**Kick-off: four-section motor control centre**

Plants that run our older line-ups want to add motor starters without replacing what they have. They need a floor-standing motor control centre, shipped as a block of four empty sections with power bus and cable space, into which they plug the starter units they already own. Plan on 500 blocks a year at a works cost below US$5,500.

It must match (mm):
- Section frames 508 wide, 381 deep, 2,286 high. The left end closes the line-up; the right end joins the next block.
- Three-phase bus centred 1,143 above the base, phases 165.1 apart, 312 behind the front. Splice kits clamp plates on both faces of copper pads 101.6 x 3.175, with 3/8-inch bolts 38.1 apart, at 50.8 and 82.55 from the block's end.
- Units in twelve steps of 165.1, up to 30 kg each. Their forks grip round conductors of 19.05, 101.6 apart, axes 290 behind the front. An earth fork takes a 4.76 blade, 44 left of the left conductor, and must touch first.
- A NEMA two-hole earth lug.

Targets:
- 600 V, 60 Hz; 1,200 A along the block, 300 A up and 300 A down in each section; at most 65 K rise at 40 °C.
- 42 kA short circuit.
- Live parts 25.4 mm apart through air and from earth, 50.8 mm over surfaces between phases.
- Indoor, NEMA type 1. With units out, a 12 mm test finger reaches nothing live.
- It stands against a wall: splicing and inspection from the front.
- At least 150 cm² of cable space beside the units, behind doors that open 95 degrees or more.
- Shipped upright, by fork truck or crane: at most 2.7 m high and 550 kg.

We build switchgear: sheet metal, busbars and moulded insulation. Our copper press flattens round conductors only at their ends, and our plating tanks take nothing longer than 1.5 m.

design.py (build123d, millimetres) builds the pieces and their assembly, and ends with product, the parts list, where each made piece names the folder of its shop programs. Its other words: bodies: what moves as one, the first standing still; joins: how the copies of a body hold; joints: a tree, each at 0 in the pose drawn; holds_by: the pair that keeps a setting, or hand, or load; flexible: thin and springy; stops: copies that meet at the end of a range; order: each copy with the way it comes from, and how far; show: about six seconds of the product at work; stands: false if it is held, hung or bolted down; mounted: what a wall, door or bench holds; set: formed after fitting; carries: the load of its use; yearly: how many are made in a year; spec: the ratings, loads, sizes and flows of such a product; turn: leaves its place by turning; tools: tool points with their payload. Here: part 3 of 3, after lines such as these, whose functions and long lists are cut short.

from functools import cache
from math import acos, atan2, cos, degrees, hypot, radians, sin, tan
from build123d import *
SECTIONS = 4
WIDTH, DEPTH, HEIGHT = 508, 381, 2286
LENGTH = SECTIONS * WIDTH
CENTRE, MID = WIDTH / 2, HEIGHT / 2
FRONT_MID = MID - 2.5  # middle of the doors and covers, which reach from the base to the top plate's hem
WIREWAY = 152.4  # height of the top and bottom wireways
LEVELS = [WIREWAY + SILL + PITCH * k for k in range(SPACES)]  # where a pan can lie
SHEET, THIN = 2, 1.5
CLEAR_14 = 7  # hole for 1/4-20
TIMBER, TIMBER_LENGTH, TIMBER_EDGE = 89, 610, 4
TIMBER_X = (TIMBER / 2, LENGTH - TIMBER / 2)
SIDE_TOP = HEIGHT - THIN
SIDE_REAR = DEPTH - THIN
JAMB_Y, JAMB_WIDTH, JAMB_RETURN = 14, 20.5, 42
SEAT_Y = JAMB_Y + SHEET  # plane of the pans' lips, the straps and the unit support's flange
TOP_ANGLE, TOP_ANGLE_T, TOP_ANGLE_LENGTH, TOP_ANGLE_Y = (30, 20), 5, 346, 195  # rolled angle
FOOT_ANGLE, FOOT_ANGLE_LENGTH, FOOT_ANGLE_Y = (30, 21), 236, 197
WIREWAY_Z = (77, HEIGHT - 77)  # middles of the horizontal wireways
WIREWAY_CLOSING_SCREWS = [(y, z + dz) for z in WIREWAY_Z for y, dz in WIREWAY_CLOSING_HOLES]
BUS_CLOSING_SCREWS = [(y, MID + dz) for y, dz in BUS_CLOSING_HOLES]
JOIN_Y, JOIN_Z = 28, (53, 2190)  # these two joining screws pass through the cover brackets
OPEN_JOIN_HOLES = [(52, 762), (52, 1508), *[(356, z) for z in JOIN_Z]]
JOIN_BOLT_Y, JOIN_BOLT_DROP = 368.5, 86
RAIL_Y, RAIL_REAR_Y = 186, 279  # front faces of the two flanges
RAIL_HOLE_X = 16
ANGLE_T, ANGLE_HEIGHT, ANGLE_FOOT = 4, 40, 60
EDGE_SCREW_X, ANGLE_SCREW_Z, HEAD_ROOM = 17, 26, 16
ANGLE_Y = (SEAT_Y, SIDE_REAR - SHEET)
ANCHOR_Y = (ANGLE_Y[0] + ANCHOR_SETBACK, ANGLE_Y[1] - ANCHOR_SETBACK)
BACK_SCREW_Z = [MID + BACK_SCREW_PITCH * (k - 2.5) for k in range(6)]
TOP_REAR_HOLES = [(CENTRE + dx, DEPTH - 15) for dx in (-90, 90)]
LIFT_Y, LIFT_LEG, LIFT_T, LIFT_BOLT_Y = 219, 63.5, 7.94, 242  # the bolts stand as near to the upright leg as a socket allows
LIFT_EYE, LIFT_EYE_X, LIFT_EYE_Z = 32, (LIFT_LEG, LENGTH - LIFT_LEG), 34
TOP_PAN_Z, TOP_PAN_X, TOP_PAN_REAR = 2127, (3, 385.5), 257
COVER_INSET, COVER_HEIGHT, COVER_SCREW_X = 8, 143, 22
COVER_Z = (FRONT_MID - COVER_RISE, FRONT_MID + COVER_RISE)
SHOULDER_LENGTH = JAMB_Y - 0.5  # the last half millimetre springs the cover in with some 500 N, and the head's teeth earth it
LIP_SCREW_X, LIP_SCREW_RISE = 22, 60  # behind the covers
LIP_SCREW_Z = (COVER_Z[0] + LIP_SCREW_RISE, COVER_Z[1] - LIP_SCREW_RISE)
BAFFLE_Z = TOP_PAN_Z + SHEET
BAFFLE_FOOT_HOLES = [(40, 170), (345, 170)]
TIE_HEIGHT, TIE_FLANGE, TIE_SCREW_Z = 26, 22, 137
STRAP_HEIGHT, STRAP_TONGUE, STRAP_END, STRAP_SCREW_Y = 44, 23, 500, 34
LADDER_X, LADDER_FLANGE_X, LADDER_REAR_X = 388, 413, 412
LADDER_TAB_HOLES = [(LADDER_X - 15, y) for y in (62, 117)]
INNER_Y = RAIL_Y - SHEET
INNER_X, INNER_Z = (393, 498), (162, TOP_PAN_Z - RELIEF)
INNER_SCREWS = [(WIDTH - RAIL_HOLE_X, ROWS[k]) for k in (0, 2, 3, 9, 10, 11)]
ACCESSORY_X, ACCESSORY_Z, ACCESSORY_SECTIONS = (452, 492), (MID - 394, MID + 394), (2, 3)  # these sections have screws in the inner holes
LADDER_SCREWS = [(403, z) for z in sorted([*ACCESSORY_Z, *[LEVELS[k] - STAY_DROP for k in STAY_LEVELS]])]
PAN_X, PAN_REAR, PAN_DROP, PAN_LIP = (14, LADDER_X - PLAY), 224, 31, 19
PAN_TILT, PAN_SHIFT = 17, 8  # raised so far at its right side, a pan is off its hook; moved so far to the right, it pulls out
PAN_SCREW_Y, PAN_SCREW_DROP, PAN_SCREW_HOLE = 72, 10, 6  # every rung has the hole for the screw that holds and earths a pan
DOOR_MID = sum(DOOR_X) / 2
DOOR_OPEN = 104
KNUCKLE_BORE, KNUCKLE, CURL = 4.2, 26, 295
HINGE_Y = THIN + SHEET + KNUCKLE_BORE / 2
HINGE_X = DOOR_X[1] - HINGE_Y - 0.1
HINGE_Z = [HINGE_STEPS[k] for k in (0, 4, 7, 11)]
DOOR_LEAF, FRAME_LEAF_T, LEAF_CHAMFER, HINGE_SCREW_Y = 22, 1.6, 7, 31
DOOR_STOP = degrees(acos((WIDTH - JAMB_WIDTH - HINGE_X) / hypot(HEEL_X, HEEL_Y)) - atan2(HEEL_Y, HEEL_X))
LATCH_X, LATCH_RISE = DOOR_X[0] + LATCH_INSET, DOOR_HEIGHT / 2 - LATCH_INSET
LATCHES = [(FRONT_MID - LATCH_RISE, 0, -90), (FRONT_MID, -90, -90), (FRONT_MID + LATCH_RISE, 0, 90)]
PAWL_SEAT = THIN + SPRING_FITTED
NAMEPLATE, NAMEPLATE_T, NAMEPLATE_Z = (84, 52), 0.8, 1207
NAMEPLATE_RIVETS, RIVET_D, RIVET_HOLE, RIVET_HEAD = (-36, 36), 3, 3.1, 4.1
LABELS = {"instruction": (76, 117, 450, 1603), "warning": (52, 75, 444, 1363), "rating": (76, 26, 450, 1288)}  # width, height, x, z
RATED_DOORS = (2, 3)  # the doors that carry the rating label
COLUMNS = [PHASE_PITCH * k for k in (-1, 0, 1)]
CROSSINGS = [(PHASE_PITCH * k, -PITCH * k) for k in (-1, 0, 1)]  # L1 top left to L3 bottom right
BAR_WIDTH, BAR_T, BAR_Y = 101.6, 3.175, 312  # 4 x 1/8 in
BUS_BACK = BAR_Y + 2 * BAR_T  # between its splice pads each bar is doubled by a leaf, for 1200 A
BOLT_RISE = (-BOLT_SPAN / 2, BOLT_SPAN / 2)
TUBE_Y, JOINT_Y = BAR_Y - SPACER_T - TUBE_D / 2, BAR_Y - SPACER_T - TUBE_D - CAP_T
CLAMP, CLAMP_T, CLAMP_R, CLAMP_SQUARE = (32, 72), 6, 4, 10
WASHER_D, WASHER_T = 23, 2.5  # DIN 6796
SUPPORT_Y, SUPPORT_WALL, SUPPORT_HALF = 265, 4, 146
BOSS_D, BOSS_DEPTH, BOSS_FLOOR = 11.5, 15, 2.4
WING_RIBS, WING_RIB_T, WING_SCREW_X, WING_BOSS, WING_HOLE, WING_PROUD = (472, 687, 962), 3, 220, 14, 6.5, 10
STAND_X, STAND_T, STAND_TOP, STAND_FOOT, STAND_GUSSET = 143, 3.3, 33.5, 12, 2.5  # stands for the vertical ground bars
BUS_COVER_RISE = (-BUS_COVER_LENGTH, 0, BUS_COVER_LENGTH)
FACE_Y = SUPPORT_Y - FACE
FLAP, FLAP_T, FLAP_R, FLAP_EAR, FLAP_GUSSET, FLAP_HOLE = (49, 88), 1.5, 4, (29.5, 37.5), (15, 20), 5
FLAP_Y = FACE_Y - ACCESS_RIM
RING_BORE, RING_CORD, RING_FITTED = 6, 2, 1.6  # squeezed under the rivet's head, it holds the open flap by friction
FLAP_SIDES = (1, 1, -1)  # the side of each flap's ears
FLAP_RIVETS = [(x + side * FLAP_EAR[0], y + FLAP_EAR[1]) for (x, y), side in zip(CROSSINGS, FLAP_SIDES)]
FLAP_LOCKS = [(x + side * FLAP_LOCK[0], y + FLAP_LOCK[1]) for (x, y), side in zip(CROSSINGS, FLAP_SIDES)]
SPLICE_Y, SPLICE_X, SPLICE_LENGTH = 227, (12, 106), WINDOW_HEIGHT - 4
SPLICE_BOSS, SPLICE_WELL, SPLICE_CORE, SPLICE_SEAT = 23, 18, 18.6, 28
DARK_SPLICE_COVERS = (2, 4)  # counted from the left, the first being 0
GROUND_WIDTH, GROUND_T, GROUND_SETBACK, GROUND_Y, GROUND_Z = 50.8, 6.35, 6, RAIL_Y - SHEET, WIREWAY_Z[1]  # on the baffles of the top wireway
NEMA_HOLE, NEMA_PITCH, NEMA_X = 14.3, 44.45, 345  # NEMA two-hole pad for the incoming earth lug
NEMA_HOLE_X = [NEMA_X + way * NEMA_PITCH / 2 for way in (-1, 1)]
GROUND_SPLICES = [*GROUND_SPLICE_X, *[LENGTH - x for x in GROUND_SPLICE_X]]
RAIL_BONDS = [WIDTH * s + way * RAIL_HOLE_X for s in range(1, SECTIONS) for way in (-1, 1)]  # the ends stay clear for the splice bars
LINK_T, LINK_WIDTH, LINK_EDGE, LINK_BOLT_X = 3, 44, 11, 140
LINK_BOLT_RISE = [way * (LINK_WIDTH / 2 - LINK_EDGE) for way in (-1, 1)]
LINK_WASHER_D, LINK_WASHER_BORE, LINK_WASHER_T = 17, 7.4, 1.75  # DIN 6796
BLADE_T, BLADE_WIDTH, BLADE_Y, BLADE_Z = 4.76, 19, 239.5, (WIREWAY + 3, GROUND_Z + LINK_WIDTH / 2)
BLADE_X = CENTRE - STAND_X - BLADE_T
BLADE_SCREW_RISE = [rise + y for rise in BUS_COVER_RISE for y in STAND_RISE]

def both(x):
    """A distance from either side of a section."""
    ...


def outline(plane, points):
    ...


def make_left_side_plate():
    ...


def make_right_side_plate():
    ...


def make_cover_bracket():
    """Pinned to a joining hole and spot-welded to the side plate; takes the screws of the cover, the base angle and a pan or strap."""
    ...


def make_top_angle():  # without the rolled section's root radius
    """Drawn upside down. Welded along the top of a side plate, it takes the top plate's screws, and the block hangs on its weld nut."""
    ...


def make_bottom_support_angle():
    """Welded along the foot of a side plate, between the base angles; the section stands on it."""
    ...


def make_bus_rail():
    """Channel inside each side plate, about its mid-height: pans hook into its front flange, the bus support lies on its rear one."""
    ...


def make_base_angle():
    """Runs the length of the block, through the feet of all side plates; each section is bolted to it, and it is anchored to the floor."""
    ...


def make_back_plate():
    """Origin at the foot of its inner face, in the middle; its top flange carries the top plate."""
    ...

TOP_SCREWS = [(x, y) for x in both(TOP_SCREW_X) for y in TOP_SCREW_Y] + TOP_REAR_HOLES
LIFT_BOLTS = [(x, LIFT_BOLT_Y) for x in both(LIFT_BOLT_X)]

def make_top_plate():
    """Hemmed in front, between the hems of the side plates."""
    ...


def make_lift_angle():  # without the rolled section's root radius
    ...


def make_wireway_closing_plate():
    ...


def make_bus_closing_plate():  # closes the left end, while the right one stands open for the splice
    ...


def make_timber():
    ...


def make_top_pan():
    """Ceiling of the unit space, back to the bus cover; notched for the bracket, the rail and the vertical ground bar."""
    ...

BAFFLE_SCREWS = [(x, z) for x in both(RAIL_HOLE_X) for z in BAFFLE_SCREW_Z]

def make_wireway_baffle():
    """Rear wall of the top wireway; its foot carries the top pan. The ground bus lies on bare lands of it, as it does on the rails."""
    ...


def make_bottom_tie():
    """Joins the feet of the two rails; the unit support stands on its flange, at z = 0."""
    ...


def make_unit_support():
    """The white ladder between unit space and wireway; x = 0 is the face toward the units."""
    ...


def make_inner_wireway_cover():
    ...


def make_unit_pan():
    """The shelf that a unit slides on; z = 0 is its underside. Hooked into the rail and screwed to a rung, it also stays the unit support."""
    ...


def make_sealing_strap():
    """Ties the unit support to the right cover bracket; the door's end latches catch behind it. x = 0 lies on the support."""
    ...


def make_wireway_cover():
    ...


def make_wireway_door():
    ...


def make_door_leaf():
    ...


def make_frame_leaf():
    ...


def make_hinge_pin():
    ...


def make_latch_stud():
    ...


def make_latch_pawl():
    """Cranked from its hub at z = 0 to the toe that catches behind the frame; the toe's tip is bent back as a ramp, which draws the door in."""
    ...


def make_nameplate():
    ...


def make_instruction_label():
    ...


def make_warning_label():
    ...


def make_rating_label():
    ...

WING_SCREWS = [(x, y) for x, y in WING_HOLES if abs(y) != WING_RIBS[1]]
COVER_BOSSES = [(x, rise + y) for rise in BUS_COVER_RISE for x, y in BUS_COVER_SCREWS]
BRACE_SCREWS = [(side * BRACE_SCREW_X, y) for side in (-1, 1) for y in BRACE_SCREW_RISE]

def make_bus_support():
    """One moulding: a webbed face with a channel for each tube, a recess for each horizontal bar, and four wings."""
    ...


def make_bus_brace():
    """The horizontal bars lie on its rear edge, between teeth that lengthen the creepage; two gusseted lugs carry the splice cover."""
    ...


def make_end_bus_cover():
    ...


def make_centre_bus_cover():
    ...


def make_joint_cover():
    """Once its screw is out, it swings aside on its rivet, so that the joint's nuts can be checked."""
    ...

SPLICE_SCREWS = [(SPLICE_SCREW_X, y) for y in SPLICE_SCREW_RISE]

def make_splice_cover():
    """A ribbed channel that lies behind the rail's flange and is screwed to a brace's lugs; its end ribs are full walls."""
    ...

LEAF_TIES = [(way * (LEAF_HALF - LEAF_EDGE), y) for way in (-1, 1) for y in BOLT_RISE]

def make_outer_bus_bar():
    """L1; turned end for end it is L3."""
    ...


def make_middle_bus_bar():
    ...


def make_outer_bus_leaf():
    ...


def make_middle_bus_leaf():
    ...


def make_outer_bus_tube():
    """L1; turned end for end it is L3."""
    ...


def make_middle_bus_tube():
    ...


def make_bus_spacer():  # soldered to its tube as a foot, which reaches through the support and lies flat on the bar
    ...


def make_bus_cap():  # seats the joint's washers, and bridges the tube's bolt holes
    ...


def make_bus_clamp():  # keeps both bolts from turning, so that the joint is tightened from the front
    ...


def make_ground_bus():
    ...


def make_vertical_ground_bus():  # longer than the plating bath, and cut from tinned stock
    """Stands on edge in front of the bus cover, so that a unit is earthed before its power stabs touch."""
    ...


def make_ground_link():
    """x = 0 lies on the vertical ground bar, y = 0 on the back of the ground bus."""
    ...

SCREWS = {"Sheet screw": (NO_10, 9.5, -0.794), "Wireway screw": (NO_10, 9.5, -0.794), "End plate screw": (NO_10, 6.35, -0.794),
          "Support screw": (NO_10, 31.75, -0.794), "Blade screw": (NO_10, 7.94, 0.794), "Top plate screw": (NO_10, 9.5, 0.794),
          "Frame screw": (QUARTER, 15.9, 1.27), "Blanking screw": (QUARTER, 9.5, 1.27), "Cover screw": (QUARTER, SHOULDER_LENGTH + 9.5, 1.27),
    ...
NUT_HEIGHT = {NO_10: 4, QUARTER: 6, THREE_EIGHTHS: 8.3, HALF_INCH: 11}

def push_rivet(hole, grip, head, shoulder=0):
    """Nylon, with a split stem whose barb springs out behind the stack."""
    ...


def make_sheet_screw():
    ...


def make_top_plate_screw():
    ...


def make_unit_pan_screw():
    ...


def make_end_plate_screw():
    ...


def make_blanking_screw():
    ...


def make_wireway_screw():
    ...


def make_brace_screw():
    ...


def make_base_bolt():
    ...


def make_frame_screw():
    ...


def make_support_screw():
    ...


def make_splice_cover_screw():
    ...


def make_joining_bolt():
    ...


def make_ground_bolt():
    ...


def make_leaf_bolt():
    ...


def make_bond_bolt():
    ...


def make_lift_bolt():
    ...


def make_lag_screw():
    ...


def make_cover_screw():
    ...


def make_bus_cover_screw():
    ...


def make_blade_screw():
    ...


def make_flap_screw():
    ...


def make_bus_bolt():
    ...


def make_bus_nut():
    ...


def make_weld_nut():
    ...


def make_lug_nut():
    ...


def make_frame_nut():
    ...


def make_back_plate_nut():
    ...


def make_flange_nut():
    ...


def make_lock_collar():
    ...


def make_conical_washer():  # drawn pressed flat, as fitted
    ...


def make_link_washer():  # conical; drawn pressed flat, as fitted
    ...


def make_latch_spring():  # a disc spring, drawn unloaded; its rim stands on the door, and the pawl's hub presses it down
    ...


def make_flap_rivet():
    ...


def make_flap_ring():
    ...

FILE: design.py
def make_hole_plug():
    return push_rivet(CLEAR_14, SHEET, head=11)


def make_nameplate_rivet():
    """Flush, so that it clears the hem as the door opens."""
    grip, r = NAMEPLATE_T + THIN, RIVET_D / 2
    with BuildPart() as rivet:
        half = [(0, 0), (RIVET_HEAD / 2, 0), (r, r - RIVET_HEAD / 2), (r, -grip), (1.6 * r, -grip), (1.3 * r, -grip - 1.2), (0, -grip - 1.2)]
        revolve(outline(Plane.XZ, half), Axis.Z)
    return rivet.part


# ======== Places: each is named for the way that the piece's z points

def front(x, y, z, spin=0):
    return Location((x, y, z), (90, 0, spin))


def rear(x, y, z, spin=0):
    return Location((x, y, z), (90, 180, spin))


def left(x, y, z):
    return Location((x, y, z), (0, -90, 0))


def right(x, y, z):
    return Location((x, y, z), (0, 90, 0))


def down(x, y, z, spin=0):
    return Location((x, y, z), (0, 180, spin))


BASE = Pos(0, 0, TIMBER)
FRAMES = [BASE * Pos(WIDTH * s, 0, 0) for s in range(SECTIONS)]
DOORS = [frame * Pos(HINGE_X, HINGE_Y, 0) * Rot(0, 0, DOOR_OPEN) * Pos(-HINGE_X, -HINGE_Y, 0) for frame in FRAMES]


def each(places, frames=FRAMES):
    """The same places in every section, or on every door."""
    return [frame * place for frame in frames for place in places]


def on_bus(points, y, facing=front):
    """Places given from the middle of each section's bus."""
    return each([facing(CENTRE + x, y, MID + z) for x, z in points])


def across(phase, y):
    """A horizontal bar or leaf; that of L3 is turned end for end."""
    return BASE * front(LENGTH / 2, y, MID + CROSSINGS[phase][1], 180 * (phase == 2))


def upright(phase):
    """A section's vertical bus; that of L3 is turned end for end."""
    return front(CENTRE + COLUMNS[phase], TUBE_Y, MID, 180 * (phase == 2))


def on_door(kind, doors=DOORS):
    return each([rear(LABELS[kind][2], THIN, LABELS[kind][3])], doors)


LATCH_PLACES = each([front(LATCH_X, 0, z, released) for z, released, _ in LATCHES], DOORS)
FLAP_PIVOTS = on_bus(FLAP_RIVETS, FLAP_Y - FLAP_T)
SPLICE_PLACES = each([front(0, SPLICE_Y, MID), front(WIDTH, SPLICE_Y, MID, 180)])
BRIGHT_SPLICE_COVERS = [k for k in range(len(SPLICE_PLACES)) if k not in DARK_SPLICE_COVERS]
JOINT_BOLTS = [(x, z + dz) for x, z in CROSSINGS for dz in BOLT_RISE]
LEAF_SEATS = [BASE * front(LENGTH / 2 + x, BAR_Y, MID + z + dz) for _, z in CROSSINGS for x, dz in LEAF_TIES]
SHEET_SCREWS = {
    "hinge": each([left(WIDTH - JAMB_WIDTH - FRAME_LEAF_T, HINGE_SCREW_Y, z - KNUCKLE / 2) for z in HINGE_Z]),
    "baffle": each([front(x, INNER_Y, z) for x, z in BAFFLE_SCREWS]),
    "baffle foot": each([Pos(x, y, BAFFLE_Z + SHEET) for x, y in BAFFLE_FOOT_HOLES]),
    "bottom tie": each([front(x, INNER_Y, TIE_SCREW_Z) for x in both(RAIL_HOLE_X)]),
    "top pan": each([front(LIP_SCREW_X, JAMB_Y, LIP_SCREW_Z[1])]),
    "ladder top": each([Pos(x, y, BAFFLE_Z + SHEET) for x, y in LADDER_TAB_HOLES]),
    "strap tongue": each([left(LADDER_X, STRAP_SCREW_Y, z) for z in LIP_SCREW_Z]),
    "strap": each([front(WIDTH - LIP_SCREW_X, JAMB_Y, z) for z in LIP_SCREW_Z]),
    "back plate": each([rear(x, DEPTH, z) for x in both(EDGE_SCREW_X) for z in BACK_SCREW_Z]),
}
WIREWAY_SCREWS = {
    "inner cover": each([front(x, INNER_Y, z) for x, z in INNER_SCREWS]),
    "ladder rear": each([front(x, INNER_Y, z) for x, z in LADDER_SCREWS]),
    "accessory": each([front(ACCESSORY_X[0], INNER_Y, z) for z in ACCESSORY_Z], [FRAMES[s] for s in ACCESSORY_SECTIONS]),
}
END_PLATE_SCREWS = {
    "left end": [BASE * left(-SHEET, y, z) for y, z in WIREWAY_CLOSING_SCREWS + BUS_CLOSING_SCREWS],
    "right end": [BASE * right(LENGTH + SHEET, y, z) for y, z in WIREWAY_CLOSING_SCREWS],
}
BASE_BOLTS = {
    "front": each([front(x, JAMB_Y, ANGLE_SCREW_Z) for x in both(EDGE_SCREW_X)]),
    "rear": each([rear(x, SIDE_REAR, ANGLE_SCREW_Z) for x in both(EDGE_SCREW_X)]),
}
FRAME_SCREWS = {
    "bracket": each([left(-2 * SHEET, JOIN_Y, z) for z in JOIN_Z], FRAMES[1:]),
    "front joining": each([left(-SHEET, y, z) for y, z in OPEN_JOIN_HOLES if y < RAIL_Y], FRAMES[1:]),
    "rear joining": each([left(-SHEET, y, z) for y, z in OPEN_JOIN_HOLES if y > RAIL_Y], FRAMES[1:]),
}
FRAME_NUTS = {
    "joining": each([right(SHEET, y, z) for y, z in OPEN_JOIN_HOLES]),
    "bracket": each([right(2 * SHEET, JOIN_Y, z) for z in JOIN_Z]),
    "cover": each([rear(x, SEAT_Y, z) for x in both(COVER_SCREW_X) for z in COVER_Z]),
    "front base": each([rear(x, ANGLE_Y[0] + ANGLE_T, ANGLE_SCREW_Z) for x in both(EDGE_SCREW_X)]),
    "rear base": each([front(x, ANGLE_Y[1] - ANGLE_T, ANGLE_SCREW_Z) for x in both(EDGE_SCREW_X)]),
}

WELD_NUTS = {
    "lift": each([down(x, y, SIDE_TOP - TOP_ANGLE_T, 90) for x, y in LIFT_BOLTS]),
    "rail": [BASE * rear(x, RAIL_Y + SHEET, GROUND_Z, 90) for x in RAIL_BONDS],
    "splice": [BASE * rear(x, RAIL_Y, GROUND_Z) for x in GROUND_SPLICES],
}
FLANGE_NUTS = {
    "joining": each([right(SHEET, JOIN_BOLT_Y, MID - JOIN_BOLT_DROP)], FRAMES[1:]),
}
LOCK_COLLARS = {  # on the joints that nobody can reach once the block stands against its wall
    "blade": each([right(BLADE_X + BLADE_T + LINK_T, BLADE_Y, GROUND_Z + z) for z in LINK_BOLT_RISE]),
    "link": each([rear(LINK_BOLT_X, GROUND_Y + LINK_T, GROUND_Z + z) for z in LINK_BOLT_RISE]),
    "leaf": each([down(0, 0, BAR_Y - BUS_BACK)], LEAF_SEATS),
}
LINK_SEATS = {
    "blade": each([left(BLADE_X, BLADE_Y, GROUND_Z + z) for z in LINK_BOLT_RISE]),
    "link": each([front(LINK_BOLT_X, GROUND_Y - GROUND_T, GROUND_Z + z) for z in LINK_BOLT_RISE]),
}
LINK_WASHERS = {**LINK_SEATS, "leaf": LEAF_SEATS}
BOND_SEATS = [BASE * front(x, GROUND_Y - GROUND_T, GROUND_Z) for x in RAIL_BONDS + GROUND_SPLICES]

if __name__ == "__main__":
    def placed(piece, places):
        return [place * piece for place in places]

    assembly = Compound(children=[
        *placed(make_left_side_plate(), FRAMES),  # Left side plate
        *placed(make_right_side_plate(), each([Pos(WIDTH, 0, 0)])),  # Right side plate
        *placed(make_bus_rail(), each([Pos(0, 0, MID), down(WIDTH, 0, MID)])),  # Bus rail
        *placed(make_top_angle(), each([Location((SHEET, TOP_ANGLE_Y, SIDE_TOP), (180, 0, 0)), down(WIDTH - SHEET, TOP_ANGLE_Y, SIDE_TOP)])),  # Top angle
        *placed(make_bottom_support_angle(), each([Pos(0, FOOT_ANGLE_Y, 0), Location((WIDTH, FOOT_ANGLE_Y, 0), (0, 0, 180))])),  # Bottom support angle
        *placed(make_cover_bracket(), each([Pos(0, 0, z) for z in COVER_Z] + [down(WIDTH, 0, z) for z in COVER_Z])),  # Cover bracket
        *placed(make_base_angle(), [BASE * Location((LENGTH / 2, y, 0), (0, 0, turn)) for y, turn in zip(ANGLE_Y, (0, 180))]),  # Base angle
        *placed(make_back_plate(), each([Pos(CENTRE, SIDE_REAR, 0)])),  # Back plate
        *placed(make_top_plate(), each([Pos(0, 0, SIDE_TOP)])),  # Top plate
        BASE * Pos(0, LIFT_Y, HEIGHT) * make_lift_angle(),  # Lift angle-1
        *placed(make_wireway_closing_plate(), [BASE * Pos(x, 0, z) for x in (-SHEET, LENGTH) for z in WIREWAY_Z]),  # Wireway closing plate
        BASE * Pos(-SHEET, 0, MID) * make_bus_closing_plate(),  # Bus closing plate-1
        *placed(make_timber(), [Pos(x, DEPTH / 2, TIMBER / 2) for x in TIMBER_X]),  # Timber
        *placed(make_top_pan(), each([Pos(0, 0, TOP_PAN_Z)])),  # Top pan
        *placed(make_wireway_baffle(), each([Pos(CENTRE, RAIL_Y, BAFFLE_Z)])),  # Wireway baffle
        *placed(make_bottom_tie(), each([Pos(CENTRE, RAIL_Y, WIREWAY)])),  # Bottom tie
        *placed(make_unit_support(), each([Pos(LADDER_X, 0, 0)])),  # Unit support
        *placed(make_inner_wireway_cover(), each([Pos(0, RAIL_Y, 0)])),  # Inner wireway cover
        *placed(make_unit_pan(), each([Pos(0, 0, LEVELS[0])])),  # Unit pan
        *placed(make_sealing_strap(), each([Pos(LADDER_X + SHEET, SEAT_Y, z) for z in LIP_SCREW_Z])),  # Sealing strap
        *placed(make_wireway_cover(), each([front(CENTRE, 0, z) for z in COVER_Z])),  # Wireway cover
        *placed(make_wireway_door(), each([front(DOOR_MID, 0, FRONT_MID)], DOORS)),  # Wireway door
        *placed(make_door_leaf(), each([Pos(HINGE_X, HINGE_Y, z) for z in HINGE_Z], DOORS)),  # Door leaf
        *placed(make_frame_leaf(), each([Pos(HINGE_X, HINGE_Y, z - KNUCKLE) for z in HINGE_Z])),  # Frame leaf
        *placed(make_hinge_pin(), each([Pos(HINGE_X, HINGE_Y, z + KNUCKLE) for z in HINGE_Z])),  # Hinge pin
        *placed(make_latch_stud(), LATCH_PLACES),  # Latch stud
        *placed(make_latch_pawl(), each([Pos(0, 0, -PAWL_SEAT)], LATCH_PLACES)),  # Latch pawl
        *placed(make_nameplate(), each([front(DOOR_MID, 0, NAMEPLATE_Z)], DOORS)),  # Nameplate
        *placed(make_instruction_label(), on_door("instruction")),  # Instruction label
        *placed(make_warning_label(), on_door("warning")),  # Warning label
        *placed(make_rating_label(), on_door("rating", [DOORS[s] for s in RATED_DOORS])),  # Rating label
        *placed(make_bus_support(), on_bus([(0, 0)], SUPPORT_Y)),  # Bus support
        *placed(make_bus_brace(), each([front(CENTRE, SUPPORT_Y, MID, spin) for spin in (180, 0)])),  # Bus brace
        *placed(make_end_bus_cover(), on_bus([(0, z) for z in BUS_COVER_RISE if z], SUPPORT_Y)),  # End bus cover
        *placed(make_centre_bus_cover(), on_bus([(0, 0)], SUPPORT_Y)),  # Centre bus cover
        *placed(make_joint_cover(), each([front(CENTRE + x, FLAP_Y, MID + z) if side > 0 else rear(CENTRE + x, FLAP_Y - FLAP_T, MID + z)
                                          for (x, z), side in zip(CROSSINGS, FLAP_SIDES)])),  # Joint cover
        *placed(make_splice_cover(), [SPLICE_PLACES[k] for k in BRIGHT_SPLICE_COVERS]),  # Splice cover
        *placed(make_splice_cover(), [SPLICE_PLACES[k] for k in DARK_SPLICE_COVERS]),  # Dark splice cover
        *placed(make_outer_bus_bar(), [across(0, BAR_Y), across(2, BAR_Y)]),  # Outer bus bar
        across(1, BAR_Y) * make_middle_bus_bar(),  # Middle bus bar-1
        *placed(make_outer_bus_leaf(), [across(0, BAR_Y + BAR_T), across(2, BAR_Y + BAR_T)]),  # Outer bus leaf
        across(1, BAR_Y + BAR_T) * make_middle_bus_leaf(),  # Middle bus leaf-1
        *placed(make_outer_bus_tube(), each([upright(0), upright(2)])),  # Outer bus tube
        *placed(make_middle_bus_tube(), each([upright(1)])),  # Middle bus tube
        *placed(make_bus_spacer(), on_bus(CROSSINGS, BAR_Y)),  # Bus spacer
        *placed(make_bus_cap(), on_bus(CROSSINGS, JOINT_Y, rear)),  # Bus cap
        *placed(make_bus_clamp(), on_bus(CROSSINGS, BUS_BACK, rear)),  # Bus clamp
        BASE * front(0, GROUND_Y, GROUND_Z) * make_ground_bus(),  # Ground bus-1
        *placed(make_vertical_ground_bus(), each([Pos(BLADE_X, BLADE_Y, MID)])),  # Vertical ground bus
        *placed(make_ground_link(), each([Pos(BLADE_X + BLADE_T, GROUND_Y, GROUND_Z)])),  # Ground link
        *placed(make_sheet_screw(), sum(SHEET_SCREWS.values(), [])),  # Sheet screw
        *placed(make_top_plate_screw(), each([Pos(x, y, HEIGHT) for x, y in TOP_SCREWS])),  # Top plate screw
        *placed(make_unit_pan_screw(), each([right(LADDER_X + SHEET, PAN_SCREW_Y, LEVELS[0] - PAN_SCREW_DROP)])),  # Unit pan screw
        *placed(make_wireway_screw(), sum(WIREWAY_SCREWS.values(), [])),  # Wireway screw
        *placed(make_blanking_screw(), [BASE * left(0, y, z) for y, z in OPEN_JOIN_HOLES]),  # Blanking screw
        *placed(make_end_plate_screw(), sum(END_PLATE_SCREWS.values(), [])),  # End plate screw
        *placed(make_base_bolt(), sum(BASE_BOLTS.values(), [])),  # Base bolt
        *placed(make_frame_screw(), sum(FRAME_SCREWS.values(), [])),  # Frame screw
        *placed(make_support_screw(), on_bus(WING_SCREWS, SUPPORT_Y - WING_PROUD)),  # Support screw
        *placed(make_brace_screw(), on_bus(BRACE_SCREWS, SUPPORT_Y + BOSS_DEPTH + SUPPORT_WALL, rear)),  # Brace screw
        *placed(make_cover_screw(), each([front(x, 0, z) for z in COVER_Z for x in both(COVER_SCREW_X)])),  # Cover screw
        *placed(make_bus_cover_screw(), on_bus(COVER_BOSSES, FACE_Y)),  # Bus cover screw
        *placed(make_splice_cover_screw(), each([Pos(x, y, -SPLICE_SEAT) for x, y in SPLICE_SCREWS], SPLICE_PLACES)),  # Splice cover screw
        *placed(make_blade_screw(), each([right(CENTRE - STAND_X + STAND_T, BLADE_Y, MID + z) for z in BLADE_SCREW_RISE])),  # Blade screw
        *placed(make_bus_bolt(), on_bus(JOINT_BOLTS, BUS_BACK + CLAMP_T, rear)),  # Bus bolt
        *placed(make_conical_washer(), on_bus(JOINT_BOLTS, JOINT_Y) + BOND_SEATS),  # Conical washer
        *placed(make_bus_nut(), on_bus(JOINT_BOLTS, JOINT_Y - WASHER_T)),  # Bus nut
        *placed(make_joining_bolt(), each([left(-SHEET, JOIN_BOLT_Y, MID - JOIN_BOLT_DROP)], FRAMES[1:])),  # Joining bolt
        *placed(make_link_washer(), sum(LINK_WASHERS.values(), [])),  # Link washer
        *placed(make_leaf_bolt(), each([Pos(0, 0, LINK_WASHER_T)], LEAF_SEATS)),  # Leaf bolt
        *placed(make_ground_bolt(), each([Pos(0, 0, LINK_WASHER_T)], sum(LINK_SEATS.values(), []))),  # Ground bolt
        *placed(make_bond_bolt(), each([Pos(0, 0, WASHER_T)], BOND_SEATS)),  # Bond bolt
        *placed(make_flange_nut(), sum(FLANGE_NUTS.values(), [])),  # Flange nut
        *placed(make_lock_collar(), sum(LOCK_COLLARS.values(), [])),  # Lock collar
        *placed(make_lift_bolt(), each([Pos(x, y, HEIGHT + LIFT_T) for x, y in LIFT_BOLTS])),  # Lift bolt
        *placed(make_weld_nut(), sum(WELD_NUTS.values(), [])),  # Weld nut
        *placed(make_lug_nut(), [BASE * rear(x, RAIL_Y, GROUND_Z) for x in NEMA_HOLE_X]),  # Lug nut
        *placed(make_frame_nut(), sum(FRAME_NUTS.values(), [])),  # Frame nut
        *placed(make_back_plate_nut(), each([down(x, y, SIDE_TOP - THIN) for x, y in TOP_REAR_HOLES])),  # Back plate nut
        *placed(make_lag_screw(), [BASE * Pos(x, y, ANGLE_T) for x in TIMBER_X for y in ANCHOR_Y]),  # Lag screw
        *placed(make_latch_spring(), each([down(0, 0, -THIN)], LATCH_PLACES)),  # Latch spring
        *placed(make_flap_rivet(), each([Pos(0, 0, RING_FITTED)], FLAP_PIVOTS)),  # Flap rivet
        *placed(make_flap_screw(), on_bus(FLAP_LOCKS, FLAP_Y - FLAP_T)),  # Flap screw
        *placed(make_flap_ring(), each([Pos(0, 0, RING_FITTED / 2)], FLAP_PIVOTS)),  # Flap ring
        *placed(make_hole_plug(), [BASE * right(LENGTH, y, z) for y, z in OPEN_JOIN_HOLES]),  # Hole plug
        *placed(make_nameplate_rivet(), each([front(DOOR_MID + x, -NAMEPLATE_T, NAMEPLATE_Z) for x in NAMEPLATE_RIVETS], DOORS)),  # Nameplate rivet
    ])


# ======== Product

ALL = range(SECTIONS)
FRONT, REAR, LEFT, RIGHT, ABOVE, BELOW = [0, -1, 0], [0, 1, 0], [-1, 0, 0], [1, 0, 0], [0, 0, 1], [0, 0, -1]
OUTSIDE = [sin(radians(DOOR_OPEN)), -cos(radians(DOOR_OPEN)), 0]  # the way an open door faces
INSIDE = [-v for v in OUTSIDE]
GREY, WHITE, RED, ZINC, TIN = "#87949b paint", "#e4e5e9 paint", "#8e1426 plastic", "zinc steel", "tin"
STEEL, COPPER = "steel DC01", "copper ETP"
SIDES = [f"{hand} side plate-{s + 1}" for s in ALL for hand in ("Left", "Right")]
BASE_ANGLES = ["Base angle-1", "Base angle-2"]
BARS = ["Outer bus bar-1", "Middle bus bar-1", "Outer bus bar-2"]
LEAVES = ["Outer bus leaf-1", "Middle bus leaf-1", "Outer bus leaf-2"]
TUBES = [tube for s in ALL for tube in (f"Outer bus tube-{2 * s + 1}", f"Middle bus tube-{s + 1}", f"Outer bus tube-{2 * s + 2}")]


def copies(piece, per_section=1, section=None):
    """Names of a piece's copies in one section, or in all."""
    return [f"{piece}-{s * per_section + k + 1}" for s in (ALL if section is None else [section]) for k in range(per_section)]


def numbered(piece, first, last):
    return [f"{piece}-{k}" for k in range(first, last + 1)]


def screws(piece, uses, use, section=None):
    before = sum(len(uses[other]) for other in list(uses)[:list(uses).index(use)])
    names = numbered(piece, before + 1, before + len(uses[use]))
    count = len(names) // SECTIONS
    return names if section is None else names[section * count:(section + 1) * count]


def sheet_screws(use, section=None):
    return screws("Sheet screw", SHEET_SCREWS, use, section)


def wireway_screws(use):
    return screws("Wireway screw", WIREWAY_SCREWS, use)


def frame_screws(use):
    return screws("Frame screw", FRAME_SCREWS, use)


def link_steps(use, bolt_way, nut_way):
    return [put(screws("Link washer", LINK_WASHERS, use), bolt_way), put(screws("Ground bolt", LINK_SEATS, use), bolt_way),
            put(screws("Lock collar", LOCK_COLLARS, use), nut_way)]


def shared(nuts, carriers):
    count = len(nuts) // len(carriers)
    return {carrier: nuts[k * count:(k + 1) * count] for k, carrier in enumerate(carriers)}


WELDED_NUTS = {  # by the copy that carries them
    **shared(screws("Frame nut", FRAME_NUTS, "joining"), copies("Left side plate")),
    **shared(screws("Frame nut", FRAME_NUTS, "cover"), copies("Cover bracket", 4)),
    "Base angle-1": screws("Frame nut", FRAME_NUTS, "front base"),
    "Base angle-2": screws("Frame nut", FRAME_NUTS, "rear base"),
    **shared(screws("Weld nut", WELD_NUTS, "lift"), copies("Top angle", 2)),
    **shared(screws("Weld nut", WELD_NUTS, "rail"), copies("Bus rail", 2)[1:-1]),
    "Wireway baffle-1": screws("Weld nut", WELD_NUTS, "splice")[:2] + numbered("Lug nut", 1, 2),
    f"Wireway baffle-{SECTIONS}": screws("Weld nut", WELD_NUTS, "splice")[2:],
    **shared(copies("Back plate nut", 2), copies("Back plate")),
}
LEFT_BRACKETS = [bracket for s in ALL for bracket in copies("Cover bracket", 2, 2 * s)]
for left_bracket, joining_nut in zip(LEFT_BRACKETS, screws("Frame nut", FRAME_NUTS, "bracket")):
    WELDED_NUTS[left_bracket].append(joining_nut)


def with_nuts(copy, way):
    return {"group": copy.lower(), "steps": [{"put": [copy]}, put(WELDED_NUTS[copy], way)]}


def put(names, way, travel=30):
    return {"put": names, "from": way, "travel": travel}


def made(material, finish, *names):
    return {name: {"folder": name.lower().replace(" ", "_"), "material": material, "finish": finish} for name in names}


def bought_screw(name, sold_as, grams, finish=ZINC, plain=0, material="steel"):
    d, length, pitch = SCREWS[name]
    thread = {"male": True, "d": d, "pitch": pitch, "from": [0, 0, -plain], "to": [0, 0, -length]}
    return {name: {"bought": sold_as, "material": material, "finish": finish, "grams": grams, "threads": [thread]}}


def bought_nut(name, sold_as, grams, bolt, finish=ZINC):
    d, _, pitch = SCREWS[bolt]
    thread = {"male": False, "d": d, "pitch": pitch, "from": [0, 0, 0], "to": [0, 0, NUT_HEIGHT[d]]}
    return {name: {"bought": sold_as, "material": "steel", "finish": finish, "grams": grams, "threads": [thread]}}


def hinge_at(s):
    return [WIDTH * s + HINGE_X, HINGE_Y, TIMBER + MID]


def door_labels(s):
    rating = [f"Rating label-{RATED_DOORS.index(s) + 1}"] if s in RATED_DOORS else []
    return copies("Instruction label", 1, s) + copies("Warning label", 1, s) + rating


def side_steps(k, inward):
    """Welds the k-th side of the lineup, counted from the left."""
    carriers = [SIDES[k], *copies("Cover bracket", 2, k), *copies("Bus rail", 1, k)]
    return {"group": f"side {k + 1}", "steps": [
        {"put": [SIDES[k]]},
        put(copies("Cover bracket", 2, k), inward, 60),
        put(copies("Bus rail", 1, k) + copies("Top angle", 1, k) + copies("Bottom support angle", 1, k), inward, 60),
        put([name for carrier in carriers for name in WELDED_NUTS.get(carrier, [])], inward, 60),
        put(copies("Weld nut", 1, k), BELOW, 20)]}


def support_steps(s):
    return {"group": f"support {s + 1}", "steps": [
        {"put": copies("Bus support", 1, s)},
        put(copies("Bus brace", 2, s), REAR, 70),
        put(copies("Brace screw", len(BRACE_SCREWS), s), REAR, 70)]}


def frame_steps(s):
    """One section's frame: the cross members go onto the left side, and the right side closes it."""
    n = s + 1
    baffle = f"Wireway baffle-{n}"
    welded = [with_nuts(baffle, REAR)] if baffle in WELDED_NUTS else []
    return [side_steps(2 * s, RIGHT), side_steps(2 * s + 1, LEFT), support_steps(s), *welded, {"group": f"frame {n}", "steps": [
        {"put": [f"@side {2 * n - 1}"]},
        put(["@" + baffle.lower() if welded else baffle, f"@support {n}", f"Bottom tie-{n}"], RIGHT, 60),
        put([f"@side {2 * n}"], RIGHT, 60),
        put(sheet_screws("baffle", s) + sheet_screws("bottom tie", s), FRONT),
        put(copies("Support screw", len(WING_SCREWS), s), FRONT, 40),
        put(copies("Frame leaf", len(HINGE_Z), s), FRONT, 50),
        put(sheet_screws("hinge", s), LEFT)]}]


def phase_steps(k):
    """Joins a leaf to its bar with lockbolts."""
    ties = slice(k * len(LEAF_TIES), (k + 1) * len(LEAF_TIES))
    return {"group": f"phase {k + 1}", "steps": [
        {"put": [BARS[k]]},
        put([LEAVES[k]], REAR),
        put(screws("Link washer", LINK_WASHERS, "leaf")[ties], FRONT),
        put(numbered("Leaf bolt", 1, len(LEAF_SEATS))[ties], FRONT),
        put(screws("Lock collar", LOCK_COLLARS, "leaf")[ties], REAR)]}


def tube_steps(k):
    """A spacer is soldered to its tube, with two pins through the bolt holes."""
    return {"group": f"tube {k + 1}", "steps": [{"put": [TUBES[k]]}, put([f"Bus spacer-{k + 1}"], REAR)]}


def pan_step(s):
    """A pan goes into the finished frame tilted, at any level: its left edge enters the slits, and it is lowered onto hook and sill."""
    tilt = radians(PAN_TILT)
    return {"put": copies("Unit pan", 1, s), "path": [[PAN_SHIFT * cos(tilt), 0, PAN_SHIFT * sin(tilt)], [0, -260, 0]],
            "turn": {"at": [WIDTH * s + PAN_X[0], RAIL_Y, TIMBER + LEVELS[0]], "axis": FRONT, "angle": PAN_TILT}}


def door_steps(s):
    latches = len(LATCHES)
    return [{"group": f"door {s + 1}", "steps": [
        {"put": copies("Wireway door", 1, s)},
        put(copies("Door leaf", len(HINGE_Z), s), INSIDE),
        put(copies("Nameplate", 1, s) + copies("Latch stud", latches, s), OUTSIDE),
        put(copies("Nameplate rivet", 2, s), OUTSIDE),
        put(copies("Latch spring", latches, s) + door_labels(s), INSIDE),
        put(copies("Latch pawl", latches, s), INSIDE)]},
        {**put([f"@door {s + 1}"], FRONT, 60), "turn": {"at": hinge_at(s), "axis": ABOVE, "angle": -DOOR_OPEN}}]


# name, section, number of its copies, place, turn that locks
LATCH_JOINTS = [(f"{where} latch {s + 1}", s, 3 * s + k + 1, LATCH_PLACES[3 * s + k], LATCHES[k][2])
                for s in ALL for k, where in enumerate(("bottom", "middle", "top"))]
SPLICE_COVERS = [f"Dark splice cover-{DARK_SPLICE_COVERS.index(k) + 1}" if k in DARK_SPLICE_COVERS
                 else f"Splice cover-{BRIGHT_SPLICE_COVERS.index(k) + 1}" for k in range(len(SPLICE_PLACES))]
SEAMS, JOINT_WASHERS = SECTIONS - 1, SECTIONS * len(JOINT_BOLTS)

# Supply: 600 V, three phases, 60 Hz, 1200 A, through the splice pads at the right end. Each bar shares its current with its leaf,
# and feeds one tube a section through the tube's spacer (300 A up, 300 A down).
# Earth: NEMA pad or splice, ground bus, every frame, and through the links the vertical ground bars.
# The doors are earthed through their hinge pins, which run in bare bores, and each pan through its bare thread and a screw whose
# serrated head bites into the unit support. The feeder's breaker protects the bus, and the plug-in units bring all switching and
# wiring, so the empty lineup has no cables. In use the base angles are bolted to the floor, as they are to the timbers for shipping.
product = {
    "name": "Motor control centre, four empty sections",
    "yearly": 500,
    "pieces": {
        **made(STEEL, GREY, "Left side plate", "Right side plate", "Bus rail", "Bottom support angle", "Cover bracket",
               "Back plate", "Top plate", "Wireway closing plate", "Bus closing plate", "Top pan", "Wireway baffle", "Bottom tie",
               "Unit pan", "Wireway cover", "Wireway door", "Door leaf"),
        **made("mild steel S235", GREY, "Base angle", "Lift angle"),
        **made("structural steel S355", GREY, "Top angle"),
        **made(STEEL, WHITE, "Unit support", "Inner wireway cover"),
        **made(STEEL, ZINC, "Sealing strap", "Latch pawl"),
        **made("structural steel S355", ZINC, "Frame leaf"),  # the cold-forming grade S355MC
        **made("mild steel S235", ZINC, "Bus clamp"),
        **made("cold-heading steel C10C", ZINC, "Hinge pin"),
        "Latch stud": {"folder": "latch_stud", "material": "zinc", "finish": "zinc", "set": True},
        **made("aluminium 5052-H32", "#39455c paint", "Nameplate"),
        **made("polyester film", "white plastic", "Instruction label", "Rating label"),
        **made("polyester film", "#a8405a plastic", "Warning label"),
        **made("pine", "pine", "Timber"),
        **made("SMC", "#c4bf98 plastic", "Bus support"),
        **made("BMC", "#45423f plastic", "Bus brace"),
        **made("PC V0", RED, "End bus cover", "Centre bus cover"),  # glass-filled polycarbonate
        **made("PC V0", "#a3182f plastic", "Splice cover"),
        "Dark splice cover": {"folder": "splice_cover", "material": "PC V0", "finish": "#7e2530 plastic"},
        **made("PC V0", "black plastic", "Joint cover"),
        **made(COPPER, TIN, "Outer bus bar", "Middle bus bar", "Outer bus leaf", "Middle bus leaf", "Outer bus tube", "Middle bus tube",
               "Bus spacer", "Bus cap", "Ground link", "Vertical ground bus"),
        **made(COPPER, "copper", "Ground bus"),
        # serrated heads lock the screws and cut through the paint, which earths what they hold; the teeth aren't drawn
        **bought_screw("Sheet screw", "thread-cutting serrated hex washer head screw #10-32 x 3/8", 2.6),
        **bought_screw("Top plate screw", "serrated hex washer head machine screw #10-32 x 3/8", 2.6),
        **bought_screw("Unit pan screw", "serrated hex washer head machine screw #10-32 x 3/8", 2.6),
        **bought_screw("Wireway screw", "thread-cutting serrated hex washer head screw #10-32 x 3/8, black", 2.6, "blackened steel"),
        **bought_screw("End plate screw", "thread-cutting serrated wafer head screw #10-32 x 1/4", 2),
        **bought_screw("Blanking screw", "wafer head machine screw 1/4-20 x 3/8", 4),
        **bought_screw("Brace screw", "hex washer head screw for plastics #10-14 x 5/8", 3.4),
        **bought_screw("Base bolt", "serrated hex washer head machine screw 1/4-20 x 1/2", 5.8),
        **bought_screw("Frame screw", "serrated hex washer head machine screw 1/4-20 x 5/8", 6.4),
        **bought_screw("Support screw", "thread-cutting hex washer head screw #10-32 x 1-1/4, black", 5.2, "blackened steel"),
        **bought_screw("Cover screw", "serrated pan head shoulder screw 1/4-20 x 3/8, shoulder 8 x 13.5", 10, plain=SHOULDER_LENGTH),
        **bought_screw("Bus cover screw", "washer head screw for plastics #10-14 x 3/4, yellow zinc", 4.5, "brass"),
        **bought_screw("Splice cover screw", "hex washer head screw for plastics #10-14 x 1-1/2, yellow zinc", 6, "brass", plain=13),
        **bought_screw("Blade screw", "pan head screw #10-32 x 5/16, yellow zinc", 2.3, "brass"),
        **bought_screw("Joining bolt", "serrated hex washer head machine screw 1/4-20 x 5/8", 6.4),
        **bought_screw("Flap screw", "nylon pan head screw #10-32 x 3/8", 0.4, "white plastic", material="PA6"),
        # a lockbolt's grooves, into which its collar is swaged, are given as a thread
        **bought_screw("Ground bolt", "steel lockbolt 1/4, round head, grip 9.5 to 11.1", 7.5),
        **bought_screw("Leaf bolt", "steel lockbolt 1/4, round head, grip 8.1", 7.5),
        **bought_screw("Bond bolt", "hex flange bolt 3/8-16 x 1-1/4, grade 5", 28),
        **bought_screw("Lift bolt", "hex flange bolt 3/8-16 x 1, grade 5", 25),
        **bought_screw("Bus bolt", "carriage bolt 3/8-16 x 2-1/2, grade 5", 41, plain=25),
        **bought_screw("Lag screw", "hex washer head lag screw for wood 3/8 x 2-1/2", 38),
        **bought_nut("Bus nut", "hex nut 3/8-16, grade 5", 7.3, "Bus bolt"),
        **bought_nut("Weld nut", "hex weld nut 3/8-16", 12, "Lift bolt", GREY),
        **bought_nut("Lug nut", "hex weld nut 1/2-13", 26, "Lug bolt", GREY),
        **bought_nut("Frame nut", "hex weld nut 1/4-20", 5, "Frame screw", GREY),
        **bought_nut("Back plate nut", "hex weld nut #10-32", 2.7, "Top plate screw", GREY),
        **bought_nut("Flange nut", "serrated flange nut 1/4-20", 3.8, "Joining bolt"),
        **bought_nut("Lock collar", "flanged steel collar for 1/4 lockbolt", 3.2, "Ground bolt"),
        "Nameplate rivet": {"bought": "countersunk solid rivet 3 x 5, as set", "material": "aluminium", "finish": "aluminium", "grams": 0.1, "set": True},
        "Conical washer": {"bought": "conical spring washer DIN 6796, 10.5 x 23 x 2.5", "material": "spring steel", "finish": ZINC, "grams": 6.4},
        "Link washer": {"bought": "conical spring washer DIN 6796, 7.4 x 17 x 1.75", "material": "spring steel", "finish": ZINC, "grams": 2.5},
        "Latch spring": {"bought": "disc spring DIN 2093 C, 20 x 10.2 x 0.5, 254 N, yellow zinc", "material": "spring steel 51CrV4", "finish": "brass",
                         "grams": 0.91, "flexible": True},
        "Flap rivet": {"bought": "nylon shoulder push rivet 5, grip 14.6", "material": "PA6", "finish": "#b9bcbc plastic", "grams": 0.4},
        "Flap ring": {"bought": "silicone O-ring 6 x 2, 40 Shore A", "material": "silicone", "finish": "black rubber", "grams": 0.1},
        "Hole plug": {"bought": "nylon hole plug 7 x 2", "material": "PA6", "finish": "black plastic", "grams": 0.3},
    },

    "bodies": {
        "frame": ["Left side plate-1"],
        **{f"door {s + 1}": copies("Wireway door", 1, s) + copies("Door leaf", len(HINGE_Z), s) + copies("Hinge pin", len(HINGE_Z), s)
           + copies("Nameplate", 1, s) + copies("Nameplate rivet", 2, s) + door_labels(s) for s in ALL},
        **{name: [f"Latch {part}-{n}" for part in ("stud", "spring", "pawl")] for name, _, n, _, _ in LATCH_JOINTS},
    },
    "joins": [
        # spot and projection welds; the top angles are stitch-welded
        *[[copy, side, "weld"] for k, side in enumerate(SIDES)
          for copy in copies("Bus rail", 1, k) + copies("Top angle", 1, k) + copies("Bottom support angle", 1, k) + copies("Cover bracket", 2, k)],
        *[[name, carrier, "weld"] for carrier, names in WELDED_NUTS.items() for name in names],
        *[[leaf, f"Wireway door-{s + 1}", "weld"] for s in ALL for leaf in copies("Door leaf", len(HINGE_Z), s)],
        *[[f"Latch stud-{n}", f"Latch pawl-{n}", "stake"] for _, _, n, _, _ in LATCH_JOINTS],
        *[[spacer, tube, "solder"] for spacer, tube in zip(copies("Bus spacer", 3), TUBES)],
        *[[pin, leaf, "rests"] for pin, leaf in zip(copies("Hinge pin", len(HINGE_Z)), copies("Door leaf", len(HINGE_Z)))],
        *[[film, f"Wireway door-{s + 1}", "glue"] for s in ALL for film in door_labels(s)],
        *[[rivet, f"Centre bus cover-{s + 1}", "snap"] for s in ALL for rivet in copies("Flap rivet", 3, s)],
        *[[plug, f"Right side plate-{SECTIONS}", "snap"] for plug in numbered("Hole plug", 1, len(OPEN_JOIN_HOLES))],
    ],
    "joints": [
        *[{"name": f"door {s + 1}", "type": "hinge", "on": "frame", "moves": f"door {s + 1}", "at": hinge_at(s), "axis": ABOVE,
           "range": [-DOOR_OPEN, DOOR_STOP - DOOR_OPEN], "holds_by": "hand"} for s in ALL],
        *[{"name": name, "type": "hinge", "on": f"door {s + 1}", "moves": name, "at": list(place.position), "axis": OUTSIDE,
           "range": sorted((0, turn)), "holds_by": [f"Latch stud-{n}", f"Wireway door-{s + 1}"]} for name, s, n, place, turn in LATCH_JOINTS],
    ],
    "stops": [
        *[{"joint": f"door {s + 1}", "at": -DOOR_OPEN, "between": [f"Wireway door-{s + 1}", f"Unit support-{s + 1}"]} for s in ALL],
        *[{"joint": f"door {s + 1}", "at": DOOR_STOP - DOOR_OPEN, "between": [f"Wireway door-{s + 1}", f"Frame leaf-{4 * s + 1}"]} for s in ALL],
        *[{"joint": name, "at": end, "between": [f"Latch stud-{n}", f"Wireway door-{s + 1}"]} for name, s, n, _, turn in LATCH_JOINTS for end in (0, turn)],
    ],
    "order": [
        # frames
        *[step for s in ALL for step in frame_steps(s)],
        {"group": "block", "steps": [
            {"put": ["@frame 1"]},
            *[put([f"@frame {s + 1}"], RIGHT, 60) for s in ALL[1:]],
            {"put": frame_screws("bracket") + frame_screws("front joining"), "path": [[-60, 0, 0], [0, -120, 0]]},
            {"put": frame_screws("rear joining") + numbered("Joining bolt", 1, SEAMS), "path": [[-60, 0, 0], [0, 80, 0]]},
            put(screws("Flange nut", FLANGE_NUTS, "joining"), RIGHT, 20)]},
        *[with_nuts(angle, way) for angle, way in zip(BASE_ANGLES, (REAR, FRONT))],
        {"put": numbered("Timber", 1, 2)},
        put(["@" + angle.lower() for angle in BASE_ANGLES], ABOVE),
        put(numbered("Lag screw", 1, 4), ABOVE, 110),
        put(["@block"], ABOVE, 60),
        put(screws("Base bolt", BASE_BOLTS, "front"), FRONT),
        put(screws("Base bolt", BASE_BOLTS, "rear"), REAR),
        # power bus: the supports' screws stay a turn loose until the bars lie in all twelve recesses
        *map(phase_steps, range(len(BARS))),
        {"put": [f"@phase {k + 1}" for k in range(len(BARS))], "path": [[0, 20, 0], [LENGTH, 0, 0]]},
        put(copies("Bus clamp", 3), REAR, 80),
        put(copies("Bus bolt", 6), REAR, 130),
        *map(tube_steps, range(len(TUBES))),
        put([f"@tube {k + 1}" for k in range(len(TUBES))], FRONT, 330),
        put(copies("Bus cap", 3), FRONT, 330),
        put(copies("Conical washer", 6), FRONT, 300),
        put(copies("Bus nut", 6), FRONT, 300),
        # insulating covers
        {"put": SPLICE_COVERS[::2], "path": [[0, -36, 0], [20, 0, 0], [0, -260, 0]]},
        {"put": SPLICE_COVERS[1::2], "path": [[0, -36, 0], [-20, 0, 0], [0, -260, 0]]},
        put(copies("Splice cover screw", 4), FRONT, 110),
        put(copies("End bus cover", 2)[::2], FRONT, 300),
        {"put": copies("End bus cover", 2)[1::2], "path": [[0, -50, 0], [0, 0, -20], [0, -250, 0]]},
        put(copies("Centre bus cover"), FRONT, 300),
        put(copies("Bus cover screw", len(COVER_BOSSES)) + copies("Joint cover", 3), FRONT),
        put(copies("Flap ring", 3), FRONT),
        put(copies("Flap rivet", 3), FRONT),
        put(copies("Flap screw", 3), FRONT),
        {"put": copies("Top pan"), "path": [[35, 0, 0], [0, -290, 0]]},
        put(sheet_screws("top pan"), FRONT),
        put(sheet_screws("baffle foot"), ABOVE),
        # earth
        put(copies("Vertical ground bus"), ABOVE, HEIGHT),
        put(copies("Blade screw", len(BLADE_SCREW_RISE)), RIGHT),
        put(["Ground bus-1"], RIGHT, LENGTH),
        put(numbered("Conical washer", JOINT_WASHERS + 1, JOINT_WASHERS + len(BOND_SEATS)), FRONT),
        put(numbered("Bond bolt", 1, len(BOND_SEATS)), FRONT, 50),
        put(copies("Ground link"), REAR, 200),
        *link_steps("blade", LEFT, RIGHT),
        *link_steps("link", FRONT, REAR),
        # vertical wireway and unit space
        {"put": copies("Unit support"), "path": [[0, -3, 0], [25, 0, 0], [0, -200, 0]]},
        *[{"put": copies("Inner wireway cover", 1, s), "path": [[-40, 0, 0], [0, -200, 0]],
           "turn": {"at": [WIDTH * s + INNER_X[1], RAIL_Y, TIMBER + MID], "axis": ABOVE, "angle": 75}} for s in ALL],
        {"put": copies("Sealing strap", 2)[::2], "path": [[0, 0, -26], [-25, 0, 0], [0, -60, 0]]},
        {"put": copies("Sealing strap", 2)[1::2], "path": [[0, 0, 26], [-25, 0, 0], [0, -60, 0]]},
        {"put": wireway_screws("inner cover"), "path": [[0, -30, 0], [-40, 0, 0], [0, -200, 0]]},
        {"put": wireway_screws("ladder rear"), "path": [[0, -30, 0], [40, 0, 0], [0, -200, 0]]},
        put(wireway_screws("accessory"), FRONT, 220),
        put(sheet_screws("strap"), FRONT),
        put(sheet_screws("ladder top"), ABOVE),
        put(sheet_screws("strap tongue"), LEFT),
        *map(pan_step, ALL),
        put(copies("Unit pan screw"), RIGHT),
        # skins
        *[with_nuts(plate, BELOW) for plate in copies("Back plate")],
        put(["@" + plate.lower() for plate in copies("Back plate")], REAR, 60),
        put(sheet_screws("back plate"), REAR),
        put(copies("Top plate"), ABOVE),
        put(copies("Top plate screw", len(TOP_SCREWS)) + ["Lift angle-1"], ABOVE),
        put(copies("Lift bolt", 2), ABOVE, 90),
        put(numbered("Wireway closing plate", 1, 2) + ["Bus closing plate-1"], LEFT),
        put(screws("End plate screw", END_PLATE_SCREWS, "left end") + numbered("Blanking screw", 1, len(OPEN_JOIN_HOLES)), LEFT),
        put(numbered("Wireway closing plate", 3, 4), RIGHT),
        put(screws("End plate screw", END_PLATE_SCREWS, "right end") + numbered("Hole plug", 1, len(OPEN_JOIN_HOLES)), RIGHT),
        # doors and covers
        *[step for s in ALL for step in door_steps(s)],
        {"put": copies("Hinge pin", len(HINGE_Z)), "path": [[0, 0, 2 * KNUCKLE + 3], [-40, -30, 0], [0, -100, 0]]},
        put(copies("Wireway cover", 2), FRONT, 130),
        put(copies("Cover screw", 4), FRONT),
    ],
    "show": [
        {"move": {f"door {s + 1}": -DOOR_OPEN for s in ALL}, "seconds": 1.5},
        {"move": {name: turn for name, *_, turn in LATCH_JOINTS}, "seconds": 0.7},
        {"move": {name: 0 for name, *_ in LATCH_JOINTS}, "seconds": 0.7},
        {"move": {f"door {s + 1}": 0 for s in ALL}, "seconds": 1.5},
    ],
    "stands": False,
    "mounted": BASE_ANGLES,
    "carries": [{"on": [pan], "newtons": 300} for pan in copies("Unit pan")],
    "spec": {
        "grams": 431000,
        "size": [LENGTH, TIMBER_LENGTH, TIMBER + HEIGHT + LIFT_LEG],
        "volts": 600, "amps": 1200, "hz": 60, "ka": 42, "bil_kv": 6, "watts_lost": 650, "cooling": "AN",
        "ip": 20,  # NEMA type 1, once the units, their doors and the splice to the next block are fitted
        # the block hangs from a spreader, half of its weight on each eye
        "loads": [{"on": "Lift angle-1", "newtons": 2400, "way": ABOVE, "at": [x, LIFT_Y + LIFT_T / 2, TIMBER + HEIGHT + LIFT_EYE_Z + LIFT_EYE / 2]}
                  for x in LIFT_EYE_X],
        # the units are what is swapped; without them it is the pan: take out its screw, raise its right side and draw it out
        "swap": {"pull": FRONT, "grip": "Unit pan-1", "release": "Unit pan screw-1", "live": False, "tools": True},
        "mates": [
            ["Ground bus-1", "NEMA pad 2", [NEMA_X, GROUND_Y - GROUND_T, TIMBER + GROUND_Z], FRONT],
            *[[bar, "splice pad, four holes 11.1 at 31.75 x 38.1"] for bar in BARS],
            ["Ground bus-1", "splice pad, two 3/8-16 bolts at 31.75"],
            ["Middle bus tube-1", "plug-in power stab on a 3/4 in tube"],
            ["Vertical ground bus-1", "plug-in ground stab on a 3/16 in blade"],
        ],
    },
}
